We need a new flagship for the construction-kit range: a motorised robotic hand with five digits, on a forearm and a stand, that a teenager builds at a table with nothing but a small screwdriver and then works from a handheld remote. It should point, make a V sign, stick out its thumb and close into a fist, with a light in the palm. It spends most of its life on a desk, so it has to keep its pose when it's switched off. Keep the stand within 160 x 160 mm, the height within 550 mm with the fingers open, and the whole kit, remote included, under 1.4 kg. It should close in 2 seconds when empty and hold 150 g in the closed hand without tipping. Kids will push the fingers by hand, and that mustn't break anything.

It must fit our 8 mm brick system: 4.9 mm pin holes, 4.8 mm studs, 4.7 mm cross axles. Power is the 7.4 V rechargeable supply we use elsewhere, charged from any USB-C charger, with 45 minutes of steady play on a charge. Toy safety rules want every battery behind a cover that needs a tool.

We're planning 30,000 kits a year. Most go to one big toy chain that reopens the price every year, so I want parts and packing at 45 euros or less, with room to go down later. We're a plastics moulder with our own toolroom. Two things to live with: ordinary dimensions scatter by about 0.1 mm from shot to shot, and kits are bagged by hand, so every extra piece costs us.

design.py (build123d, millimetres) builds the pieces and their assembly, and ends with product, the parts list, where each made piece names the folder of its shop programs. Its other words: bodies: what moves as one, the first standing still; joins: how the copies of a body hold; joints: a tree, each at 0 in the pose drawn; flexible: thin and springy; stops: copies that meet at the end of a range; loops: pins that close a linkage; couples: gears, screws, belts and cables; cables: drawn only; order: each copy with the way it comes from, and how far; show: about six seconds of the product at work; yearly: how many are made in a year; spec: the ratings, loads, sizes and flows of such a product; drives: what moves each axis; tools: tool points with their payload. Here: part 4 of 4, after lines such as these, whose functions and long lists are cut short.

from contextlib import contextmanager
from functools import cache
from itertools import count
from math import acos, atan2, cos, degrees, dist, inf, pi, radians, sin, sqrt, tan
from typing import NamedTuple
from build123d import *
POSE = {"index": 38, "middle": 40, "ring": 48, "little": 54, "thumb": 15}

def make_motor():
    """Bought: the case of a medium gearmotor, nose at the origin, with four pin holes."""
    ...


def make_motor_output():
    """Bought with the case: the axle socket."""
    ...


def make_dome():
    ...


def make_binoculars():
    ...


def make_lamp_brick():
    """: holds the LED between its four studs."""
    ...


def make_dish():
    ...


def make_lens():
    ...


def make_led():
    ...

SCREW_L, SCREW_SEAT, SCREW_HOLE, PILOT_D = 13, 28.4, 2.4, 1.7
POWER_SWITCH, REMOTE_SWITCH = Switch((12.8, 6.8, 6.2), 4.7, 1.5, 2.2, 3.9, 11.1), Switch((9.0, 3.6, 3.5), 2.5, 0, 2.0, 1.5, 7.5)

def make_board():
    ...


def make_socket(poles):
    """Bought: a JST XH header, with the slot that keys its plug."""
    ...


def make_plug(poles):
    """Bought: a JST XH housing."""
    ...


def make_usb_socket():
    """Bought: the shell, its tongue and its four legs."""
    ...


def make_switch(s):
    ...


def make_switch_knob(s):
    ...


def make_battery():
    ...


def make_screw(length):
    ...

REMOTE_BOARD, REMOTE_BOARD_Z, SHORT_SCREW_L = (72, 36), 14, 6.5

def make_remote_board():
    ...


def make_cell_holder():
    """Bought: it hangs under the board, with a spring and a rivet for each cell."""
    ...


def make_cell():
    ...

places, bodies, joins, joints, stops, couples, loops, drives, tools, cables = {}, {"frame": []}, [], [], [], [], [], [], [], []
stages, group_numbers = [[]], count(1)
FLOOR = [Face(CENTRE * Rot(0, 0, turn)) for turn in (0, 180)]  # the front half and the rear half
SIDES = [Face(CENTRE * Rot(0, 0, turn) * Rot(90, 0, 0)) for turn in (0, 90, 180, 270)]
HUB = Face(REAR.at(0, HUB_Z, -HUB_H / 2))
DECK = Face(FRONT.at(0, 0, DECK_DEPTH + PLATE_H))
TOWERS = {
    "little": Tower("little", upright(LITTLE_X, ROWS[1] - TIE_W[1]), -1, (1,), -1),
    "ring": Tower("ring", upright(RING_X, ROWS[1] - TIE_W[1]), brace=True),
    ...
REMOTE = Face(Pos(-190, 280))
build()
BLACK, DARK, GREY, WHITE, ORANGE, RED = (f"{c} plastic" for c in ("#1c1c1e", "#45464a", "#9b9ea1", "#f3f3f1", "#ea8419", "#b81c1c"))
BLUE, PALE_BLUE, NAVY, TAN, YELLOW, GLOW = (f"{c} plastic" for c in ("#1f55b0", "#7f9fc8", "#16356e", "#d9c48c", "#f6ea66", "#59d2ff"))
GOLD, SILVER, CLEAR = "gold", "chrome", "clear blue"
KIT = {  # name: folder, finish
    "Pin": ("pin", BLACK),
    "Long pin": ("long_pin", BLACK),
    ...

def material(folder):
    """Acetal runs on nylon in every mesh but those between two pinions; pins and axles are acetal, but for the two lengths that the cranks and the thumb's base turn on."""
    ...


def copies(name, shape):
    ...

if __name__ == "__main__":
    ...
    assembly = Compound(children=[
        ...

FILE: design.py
        *copies("Binoculars", make_binoculars()),  # Binoculars
        *copies("Silver dome", make_dome()),  # Silver dome
        *copies("Dish", make_dish()),  # Dish
        *copies("Lamp brick", make_lamp_brick()),  # Lamp brick
        *copies("Lens", make_lens()),  # Lens
        *copies("Board", make_board()),  # Board
        *copies("Remote board", make_remote_board()),  # Remote board
        *copies("Motor", make_motor()),  # Motor
        *copies("Motor output", make_motor_output()),  # Motor output
        *copies("Battery", make_battery()),  # Battery
        *copies("Socket 2", make_socket(2)),  # Socket 2
        *copies("Socket 3", make_socket(3)),  # Socket 3
        *copies("USB socket", make_usb_socket()),  # USB socket
        *copies("Plug", make_plug(2)),  # Plug
        *copies("Lamp plug", make_plug(3)),  # Lamp plug
        *copies("Battery plug", make_plug(3)),  # Battery plug
        *copies("Switch", make_switch(POWER_SWITCH)),  # Switch
        *copies("Switch knob", make_switch_knob(POWER_SWITCH)),  # Switch knob
        *copies("Remote switch", make_switch(REMOTE_SWITCH)),  # Remote switch
        *copies("Remote switch knob", make_switch_knob(REMOTE_SWITCH)),  # Remote switch knob
        *copies("Screw", make_screw(SCREW_L)),  # Screw
        *copies("Short screw", make_screw(SHORT_SCREW_L)),  # Short screw
        *copies("LED", make_led()),  # LED
        *copies("Cell holder", make_cell_holder()),  # Cell holder
        *copies("Cell", make_cell()),  # Cell
    ])

MOTOR_NAME, SWITCH_NAME, REMOTE_SWITCH_NAME = "medium gear motor 7.4 V 620 rpm", "slide switch SS12D10 3 A", "slide switch MST12D18G4 0.1 A"
grip = lambda share, *names: {f"{n} {'base' if n == 'thumb' else 'knuckle'}": share - POSE[n] for n in names}
product = {
    "name": "Motorised brick-built hand",
    "yearly": 30000,
    "pieces": {name: {"folder": folder, "material": material(folder), "finish": finish, "flexible": name in ("Friction pin", "Clutch hub")} for name, (folder, finish) in KIT.items()} | {
        "Motor": {"bought": MOTOR_NAME, "grams": 29, "finish": DARK},
        "Motor output": {"bought": MOTOR_NAME, "grams": 2, "finish": ORANGE},
        "Battery": {"bought": "lithium-ion battery pack 7.4 V 1100 mAh with protection and thermistor", "grams": 46, "finish": BLUE},
        "Socket 2": {"bought": "socket JST B2B-XH-A 3 A", "grams": 0.2, "finish": WHITE},
        "Socket 3": {"bought": "socket JST B3B-XH-A 3 A", "grams": 0.3, "finish": WHITE},
        "USB socket": {"bought": "socket USB-C upright 6 pin 5 V 3 A", "grams": 0.7, "finish": SILVER},
        "Plug": {"bought": "plug JST XHP-2", "grams": 0.2, "finish": WHITE},
        "Lamp plug": {"bought": "plug JST XHP-3", "grams": 0.3, "finish": WHITE},
        "Battery plug": {"bought": "plug JST XHP-3", "grams": 0.3, "finish": WHITE},
        "Switch": {"bought": SWITCH_NAME, "grams": 1.2, "finish": BLACK},
        "Switch knob": {"bought": SWITCH_NAME, "grams": 0.2, "finish": ORANGE},
        "Remote switch": {"bought": REMOTE_SWITCH_NAME, "grams": 0.3, "finish": BLACK},
        "Remote switch knob": {"bought": REMOTE_SWITCH_NAME, "grams": 0.1, "finish": BLACK},
        "Screw": {"bought": "TAPPING 2.2x13"},
        "Short screw": {"bought": "TAPPING 2.2x6.5"},
        "Cell holder": {"bought": "battery holder Keystone 2468 for two AAA cells", "grams": 6, "finish": BLACK},
        "Cell": {"bought": "CELL AAA"},
        "LED": {"bought": "LED 5", "finish": GLOW},
    },
    "bodies": bodies, "joins": joins, "joints": joints, "stops": stops, "loops": loops, "couples": couples, "drives": drives, "tools": tools,
    # Rails: the 7.4 V pack (3 A) feeds the board through its plug, a 2 A resettable fuse and the power switch, which cuts all drives.
    #   5 V, 1 A from any USB-C cable feeds an SLM6800, which charges the pack at 0.5 A to 8.4 V through the same fuse and reads its thermistor; the socket is dead without a cable, and a TVS array guards its two CC lines.
    #   3.3 V, 0.35 A from an AMS1117 feeds the ESP32-C3, which takes the remote's and the app's commands by radio and stops the motors when they end.
    # Motors (0.5 A each at stall, before the limit; no brakes, no encoders): little with ring, thumb, middle and index have one DRV8870 bridge (0.33 A), one flat two-core lead and keyed plug each.
    #   The controller reads each bridge's shunt: a digit finds its open stop when the current passes 0.16 A, a third of the peak torque, and backs off.
    # Lamp: 7.4 V, 16 mA through a resistor, the fifth lead and a three-pole plug. The sixth lead, of three cores, joins the pack to its plug.
    # Remote: 3 V, 10 mA from two AAA cells through its slide switch to an nRF52832 radio; each split pad opens and closes a digit, and the square key beside it picks which.
    "cables": cables,
    "order": stages[0],
    "show": [
        {"light": True, "seconds": 0.4},
        {"move": grip(20, "index", "middle", "little") | grip(10, "thumb"), "seconds": 0.8},
        {"move": grip(78, "index", "middle", "little") | grip(60, "thumb"), "seconds": 1.6},
        {"move": grip(20, "index", "middle"), "seconds": 1.1},
        {"move": grip(20, "little") | grip(10, "thumb"), "seconds": 1.4},
        {"move": {joint: 0 for joint in grip(0, "index", "middle", "little", "thumb")}, "seconds": 0.8},
    ],
    "spec": {"grams": 1200, "volts": 7.4},
}
